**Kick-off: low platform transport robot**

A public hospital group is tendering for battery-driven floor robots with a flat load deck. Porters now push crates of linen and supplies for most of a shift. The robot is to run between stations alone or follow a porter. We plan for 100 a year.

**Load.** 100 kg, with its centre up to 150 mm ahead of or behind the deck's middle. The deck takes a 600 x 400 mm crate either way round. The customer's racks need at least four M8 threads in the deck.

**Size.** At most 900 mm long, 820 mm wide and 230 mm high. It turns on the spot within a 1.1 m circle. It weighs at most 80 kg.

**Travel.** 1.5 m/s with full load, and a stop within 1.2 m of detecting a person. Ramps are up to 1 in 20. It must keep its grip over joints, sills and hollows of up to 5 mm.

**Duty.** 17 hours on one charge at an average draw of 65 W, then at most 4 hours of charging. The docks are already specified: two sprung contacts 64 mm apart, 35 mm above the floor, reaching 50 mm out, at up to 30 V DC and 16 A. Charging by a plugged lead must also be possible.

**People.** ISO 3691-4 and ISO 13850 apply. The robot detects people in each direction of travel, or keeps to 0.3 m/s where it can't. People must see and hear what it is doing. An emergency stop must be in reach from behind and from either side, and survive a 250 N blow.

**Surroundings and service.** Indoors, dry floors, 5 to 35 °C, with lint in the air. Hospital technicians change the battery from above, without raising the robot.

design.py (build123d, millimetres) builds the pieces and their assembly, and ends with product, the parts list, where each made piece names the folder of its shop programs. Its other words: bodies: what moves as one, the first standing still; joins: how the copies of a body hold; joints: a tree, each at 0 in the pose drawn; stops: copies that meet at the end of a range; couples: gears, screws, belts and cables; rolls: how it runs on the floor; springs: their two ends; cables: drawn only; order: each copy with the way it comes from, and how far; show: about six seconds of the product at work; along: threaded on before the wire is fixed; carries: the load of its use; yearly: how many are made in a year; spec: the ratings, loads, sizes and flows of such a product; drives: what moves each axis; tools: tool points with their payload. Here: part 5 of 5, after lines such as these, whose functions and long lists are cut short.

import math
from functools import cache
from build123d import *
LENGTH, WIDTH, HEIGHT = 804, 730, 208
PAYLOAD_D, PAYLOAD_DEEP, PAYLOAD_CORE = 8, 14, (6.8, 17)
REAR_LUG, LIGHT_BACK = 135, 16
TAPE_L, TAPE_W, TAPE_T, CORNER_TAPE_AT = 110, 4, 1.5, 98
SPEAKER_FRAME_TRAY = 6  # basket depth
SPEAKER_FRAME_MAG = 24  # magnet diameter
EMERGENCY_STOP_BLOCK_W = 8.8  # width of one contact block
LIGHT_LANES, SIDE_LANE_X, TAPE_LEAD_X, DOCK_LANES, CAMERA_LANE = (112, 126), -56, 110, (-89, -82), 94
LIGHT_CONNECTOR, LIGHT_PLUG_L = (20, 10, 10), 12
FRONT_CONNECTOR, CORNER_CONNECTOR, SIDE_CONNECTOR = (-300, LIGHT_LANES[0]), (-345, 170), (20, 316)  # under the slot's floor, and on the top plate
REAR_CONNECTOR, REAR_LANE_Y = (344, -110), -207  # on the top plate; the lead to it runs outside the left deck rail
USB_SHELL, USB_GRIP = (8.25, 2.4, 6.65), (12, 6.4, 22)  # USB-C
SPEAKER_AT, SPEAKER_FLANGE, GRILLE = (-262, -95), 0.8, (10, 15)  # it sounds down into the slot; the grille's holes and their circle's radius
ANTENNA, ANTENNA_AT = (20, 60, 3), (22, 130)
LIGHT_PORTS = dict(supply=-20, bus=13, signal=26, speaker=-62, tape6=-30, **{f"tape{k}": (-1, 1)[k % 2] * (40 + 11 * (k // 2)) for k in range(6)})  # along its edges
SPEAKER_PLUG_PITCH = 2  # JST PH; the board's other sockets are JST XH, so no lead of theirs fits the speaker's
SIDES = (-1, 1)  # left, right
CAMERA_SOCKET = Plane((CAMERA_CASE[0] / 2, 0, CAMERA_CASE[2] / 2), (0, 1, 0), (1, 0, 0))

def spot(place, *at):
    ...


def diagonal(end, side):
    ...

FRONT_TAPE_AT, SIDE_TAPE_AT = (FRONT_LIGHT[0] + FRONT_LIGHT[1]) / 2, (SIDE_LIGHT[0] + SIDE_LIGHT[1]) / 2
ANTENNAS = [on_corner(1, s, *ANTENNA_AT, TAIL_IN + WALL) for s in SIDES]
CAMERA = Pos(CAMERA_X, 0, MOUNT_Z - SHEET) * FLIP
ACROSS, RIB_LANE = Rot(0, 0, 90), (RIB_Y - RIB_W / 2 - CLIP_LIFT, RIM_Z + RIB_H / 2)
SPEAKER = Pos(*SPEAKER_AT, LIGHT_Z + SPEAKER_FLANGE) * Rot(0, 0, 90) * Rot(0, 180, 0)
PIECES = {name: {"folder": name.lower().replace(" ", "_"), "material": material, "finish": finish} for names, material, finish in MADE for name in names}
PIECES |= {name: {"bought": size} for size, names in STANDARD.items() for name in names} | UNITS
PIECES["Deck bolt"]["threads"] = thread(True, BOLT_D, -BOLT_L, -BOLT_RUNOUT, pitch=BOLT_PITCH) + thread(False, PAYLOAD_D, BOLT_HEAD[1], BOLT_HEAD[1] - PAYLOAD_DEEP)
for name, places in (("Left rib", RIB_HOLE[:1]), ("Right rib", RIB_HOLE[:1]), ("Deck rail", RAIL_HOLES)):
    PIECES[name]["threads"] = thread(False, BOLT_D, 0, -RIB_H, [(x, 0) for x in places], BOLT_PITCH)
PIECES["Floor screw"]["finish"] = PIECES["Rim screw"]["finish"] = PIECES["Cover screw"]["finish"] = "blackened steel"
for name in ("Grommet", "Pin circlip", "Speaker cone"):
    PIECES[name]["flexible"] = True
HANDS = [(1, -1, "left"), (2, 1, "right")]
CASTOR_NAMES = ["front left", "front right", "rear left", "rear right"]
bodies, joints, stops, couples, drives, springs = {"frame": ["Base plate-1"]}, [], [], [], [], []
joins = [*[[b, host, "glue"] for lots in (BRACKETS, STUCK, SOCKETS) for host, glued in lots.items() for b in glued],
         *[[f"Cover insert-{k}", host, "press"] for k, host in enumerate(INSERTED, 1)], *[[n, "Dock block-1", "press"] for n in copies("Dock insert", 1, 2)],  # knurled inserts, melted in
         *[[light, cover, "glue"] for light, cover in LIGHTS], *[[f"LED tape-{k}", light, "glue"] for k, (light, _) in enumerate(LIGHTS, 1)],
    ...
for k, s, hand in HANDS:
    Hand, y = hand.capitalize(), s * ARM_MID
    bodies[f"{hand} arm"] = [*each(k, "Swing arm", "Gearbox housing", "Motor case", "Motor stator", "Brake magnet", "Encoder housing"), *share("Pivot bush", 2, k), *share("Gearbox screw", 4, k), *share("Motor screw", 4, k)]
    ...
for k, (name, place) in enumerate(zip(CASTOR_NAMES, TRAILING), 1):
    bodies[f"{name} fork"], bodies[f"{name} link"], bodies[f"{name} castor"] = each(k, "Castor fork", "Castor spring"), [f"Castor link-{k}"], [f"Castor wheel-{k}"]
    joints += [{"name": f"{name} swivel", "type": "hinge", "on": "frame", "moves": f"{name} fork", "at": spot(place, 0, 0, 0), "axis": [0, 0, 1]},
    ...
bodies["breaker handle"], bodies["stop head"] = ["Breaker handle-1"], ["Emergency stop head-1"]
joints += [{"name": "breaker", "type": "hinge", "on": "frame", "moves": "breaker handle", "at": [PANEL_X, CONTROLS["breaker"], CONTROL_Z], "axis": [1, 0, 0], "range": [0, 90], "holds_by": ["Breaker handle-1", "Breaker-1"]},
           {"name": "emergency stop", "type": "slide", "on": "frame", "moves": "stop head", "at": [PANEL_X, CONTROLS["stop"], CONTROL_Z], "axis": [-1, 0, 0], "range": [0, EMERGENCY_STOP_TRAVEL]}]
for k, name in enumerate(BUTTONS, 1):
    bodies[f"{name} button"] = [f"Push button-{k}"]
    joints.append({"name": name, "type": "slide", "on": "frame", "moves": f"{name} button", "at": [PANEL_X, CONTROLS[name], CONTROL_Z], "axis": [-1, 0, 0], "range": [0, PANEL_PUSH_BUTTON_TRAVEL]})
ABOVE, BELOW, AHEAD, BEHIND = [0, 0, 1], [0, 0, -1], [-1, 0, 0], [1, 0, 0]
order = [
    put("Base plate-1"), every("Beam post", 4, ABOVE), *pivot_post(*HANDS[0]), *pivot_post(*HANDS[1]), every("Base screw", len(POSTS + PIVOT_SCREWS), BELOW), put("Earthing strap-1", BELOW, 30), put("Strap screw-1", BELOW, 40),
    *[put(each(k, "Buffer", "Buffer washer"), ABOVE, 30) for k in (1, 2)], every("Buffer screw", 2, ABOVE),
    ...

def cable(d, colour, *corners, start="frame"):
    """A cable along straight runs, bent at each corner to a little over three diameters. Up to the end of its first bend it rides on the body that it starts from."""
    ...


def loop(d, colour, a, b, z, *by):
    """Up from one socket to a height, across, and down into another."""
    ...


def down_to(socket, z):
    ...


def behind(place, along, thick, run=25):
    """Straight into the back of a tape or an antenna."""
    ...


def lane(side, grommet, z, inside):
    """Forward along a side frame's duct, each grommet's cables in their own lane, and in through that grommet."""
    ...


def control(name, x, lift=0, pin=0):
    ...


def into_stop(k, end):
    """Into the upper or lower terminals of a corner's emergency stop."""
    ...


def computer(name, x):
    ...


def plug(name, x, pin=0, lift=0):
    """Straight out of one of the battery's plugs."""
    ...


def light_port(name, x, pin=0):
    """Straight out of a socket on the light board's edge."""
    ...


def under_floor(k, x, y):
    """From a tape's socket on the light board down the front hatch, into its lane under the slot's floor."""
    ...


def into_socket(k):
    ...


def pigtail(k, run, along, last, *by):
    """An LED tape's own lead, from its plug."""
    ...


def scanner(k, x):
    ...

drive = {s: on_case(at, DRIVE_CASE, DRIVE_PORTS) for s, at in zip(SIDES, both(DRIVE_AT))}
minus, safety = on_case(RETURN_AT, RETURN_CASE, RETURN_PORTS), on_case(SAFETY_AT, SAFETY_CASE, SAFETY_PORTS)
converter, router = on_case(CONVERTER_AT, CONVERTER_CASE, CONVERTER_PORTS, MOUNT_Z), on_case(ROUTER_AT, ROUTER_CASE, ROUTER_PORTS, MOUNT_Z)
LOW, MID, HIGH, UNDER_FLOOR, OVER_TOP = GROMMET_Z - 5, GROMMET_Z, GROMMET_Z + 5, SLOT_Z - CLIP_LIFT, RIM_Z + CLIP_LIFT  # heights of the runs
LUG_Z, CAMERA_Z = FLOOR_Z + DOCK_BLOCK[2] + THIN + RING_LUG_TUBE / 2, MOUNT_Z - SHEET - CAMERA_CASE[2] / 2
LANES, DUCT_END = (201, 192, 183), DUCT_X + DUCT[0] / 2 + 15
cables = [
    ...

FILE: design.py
    cable(4, "yellow", *down_to(safety["stop"], LOW)[::-1], *lane(1, 0, LOW, 126)[::-1], *into_stop(1, 1)),
    *[cable(4, "yellow", *control("stop", 314, pin=s * EMERGENCY_STOP_BLOCK_W / 2), (314, s * 40, 116), (314, s * 190, 116), (290, s * 215, 118), *into_stop(k - 1, -1)) for k, s, _ in HANDS],
    cable(4, "yellow", *into_stop(0, 1)[::-1], (282, -LANES[1], 160), *lane(-1, 1, HIGH, 148), (-76, -72, 156), (-76, 100, 156), *down_to(safety["stop_back"], 156)),
    *[cable(3, "grey", *control(name, x), (x, LANES[0], z - 22), *lane(1, 0, z, inside), *down_to(safety[name], z)) for name, x, z, inside in (("brake", 318.5, 144.8, 140), ("reset", 322.5, 148.2, 146))],
    cable(3, "grey", *control("socket", 329, 6), (329, -60, 140), (329, 20, 126), (309, 60, 126), (309, LANES[0] - 8, 132), *lane(1, 0, 151.6, 151), (-135, 151, 151.6), (-160, 155, 128), *down_to(safety["pilot"], 122)),
    # Data
    cable(3, "grey", *control("power", 326), (326, LANES[2], 134), *lane(1, 2, 140.3, 130), (7, 100, 146), *plug("signal", 7, 0, -4)[::-1]),
    cable(4, "purple", *computer("battery", 320), (320, LANES[2], 144), *lane(1, 2, 144, 130), (2, 100, 154), *plug("signal", 2, 0, 4)[::-1]),
    cable(4, "blue", *computer("safety", 315.5), (315.5, LANES[2], 148.2), *lane(1, 2, 148.2, 146), (0, 130, 161), (-100, 86, 161), *down_to(safety["computer"], 161)),
    cable(3, "purple", *computer("lights", 311), (311, LANES[2], 151.9), *lane(1, 2, 151.9, 152), (6, 136, 167), (-100, LIGHT_PORTS["bus"], 167), *light_port("bus", -150)[::-1]),
    cable(3, "grey", *control("pause", 322), *computer("pause", 322)[::-1]),
    cable(4, "purple", *computer("bus", 335), (335, LANES[1], LOW), *lane(1, 1, LOW, 150), (-30, 136, 126), *down_to(drive[1]["bus"], 126)),
    loop(3, "purple", drive[1]["link"], drive[-1]["bus"], 116, (-56, 0)),
    cable(4, "black", *computer("camera", 330), (330, LANES[1], HIGH), *lane(1, 1, HIGH, 116), (-110, CAMERA_LANE, HIGH), (-160, CAMERA_LANE, UNDER_FLOOR), (-338, CAMERA_LANE, UNDER_FLOOR), (-338, 70, CAMERA_Z),
          *[spot(CAMERA * CAMERA_SOCKET.location, 0, 0, USB_GRIP[2] + run) for run in (19, 0)]),
    cable(4, "blue", *computer("scanner", 325), (325, LANES[1], MID), *lane(1, 1, MID, 112), (-100, 110, MID), (-160, 100, 122), (-203, 95, 122), *scanner(1, -203)),
    cable(4, "blue", *computer("router", 318), (318, router["computer"][1], 160), *down_to(router["computer"], 160)),
    *[cable(2.5, "black", *down_to(router[hand], 167)[::-1], (325, y, 167), (340, s * 210, 167), *behind(ANTENNAS[k - 1], 0, ANTENNA[2])) for (k, s, hand), y in zip(HANDS, (-110, 0))],
    # Lights and sound. All these leads plug into the light board with the deck off, and end in a socket for each cover.
    cable(3, "grey", *light_port("signal", -162), (-162, LIGHT_PORTS["signal"], 140), *down_to(safety["lights"], 122)),
    *[cable(1.5, colour, *light_port("speaker", -218, s * SPEAKER_PLUG_PITCH / 2), (-226 - 2 * s, SPEAKER_AT[1] + 3 * s, 194), spot(SPEAKER, -3 * s, -SPEAKER_FRAME_MAG / 2 - 8, -SPEAKER_FRAME_TRAY - 1.25)) for s, colour in zip(SIDES, ("red", "black"))],
    *[cable(2.5, "white", *under_floor(k, -159, s * (LIGHT_LANES[0] - 1.3)), (-262, s * (LIGHT_LANES[0] - 1.3), UNDER_FLOOR), *into_socket(k)) for k, s in ((0, -1), (1, 1))],
    *[cable(2.5, "white", *under_floor(k, -163, s * (LIGHT_LANES[0] + 1.3)), *[(x, s * y, UNDER_FLOOR) for x, y in ((-256, LIGHT_LANES[0] + 1.3), (-276, LIGHT_LANES[1]), (CORNER_CONNECTOR[0], LIGHT_LANES[1]))], into_socket(k)[1])
      for k, s in ((2, -1), (3, 1))],
    *[cable(2.5, "white", *light_port(f"tape{k}", -160), *[(x, s * (RIB_LANE[0] + 1.3), RIB_LANE[1]) for x in (-160, SIDE_LANE_X - 1.3)], *[(SIDE_LANE_X - 1.3, s * y, OVER_TOP) for y in (190, SIDE_CONNECTOR[1])], into_socket(k)[1]) for k, s in ((4, -1), (5, 1))],
    cable(2.5, "white", *light_port("tape6", -150), *[(x, 1.3 - RIB_LANE[0], RIB_LANE[1]) for x in (-150, SIDE_LANE_X + 1.3)], *[(SIDE_LANE_X + 1.3, y, OVER_TOP) for y in (-190, REAR_LANE_Y)],
          (REAR_CONNECTOR[0], REAR_LANE_Y, OVER_TOP), into_socket(6)[1]),
    # The front tapes' leads let the cover be held 80 off, and are too short to reach a castor. The corners', sides' and rear's are plugged in with their cover on, and lie in a clip without slack.
    *[pigtail(k, 18, 5 * s, 19, (-340, s * LIGHT_LANES[0], 70), (-365, s * 104, 70)) for k, s in ((0, -1), (1, 1))],
    *[pigtail(k, 36, -45, 18) for k in (2, 3)],
    *[pigtail(k, TAPE_LEAD_X - SIDE_CONNECTOR[0] - LIGHT_CONNECTOR[0] / 2 - LIGHT_PLUG_L, s * (SIDE_TAPE_AT - TAPE_LEAD_X), 7, (TAPE_LEAD_X, s * (WIDTH / 2 - LIGHT_BACK - TAPE_T - 7), OVER_TOP)) for k, s in ((4, -1), (5, 1))],
    pigtail(6, 48, -40, 7, (LENGTH / 2 - LIGHT_BACK - TAPE_T - 7, -40, OVER_TOP)),
]

SWIVELS = [f"{name} swivel" for name in CASTOR_NAMES]
product = {
    "name": "Low platform transport AMR, 100 kg",
    "yearly": 100,
    "pieces": PIECES,
    "bodies": bodies,
    "joins": joins,
    "joints": joints,
    "stops": stops,
    "springs": springs,
    "couples": couples,
    "drives": drives,
    "rolls": {"along": AHEAD, "wheels": [*[[f"{hand} wheel", f"Tyre-{k}"] for k, _, hand in HANDS], *[[f"{name} castor", f"Castor wheel-{k}"] for k, name in enumerate(CASTOR_NAMES, 1)]]},
    "tools": [{"on": "Deck-1", "at": [0, 0, HEIGHT], "payload_kg": 100}],
    "carries": [{"on": ["Deck-1"], "newtons": 1000}],
    "cables": cables,
    "order": order,
    "show": [
        {"light": True, "seconds": 0.3},
        {"move": {"roll": 500}, "seconds": 2},
        {"move": {name: 180 for name in SWIVELS}, "seconds": 1},
        {"move": {"roll": 0}, "seconds": 2.7},
    ],
    "spec": {"size": [LENGTH, WIDTH, HEIGHT], "grams": 70000, "volts": 25.6, "watts": 66, "run_hours": 17,
             "mates": [["Deck bolt-1", f"M{PAYLOAD_D}"]],
             "loads": [{"on": "Control panel-1", "newtons": 250, "way": AHEAD}, {"on": "Stop bracket-1", "newtons": 250, "way": diagonal(-1, 1)}]},  # a blow on an emergency stop
}
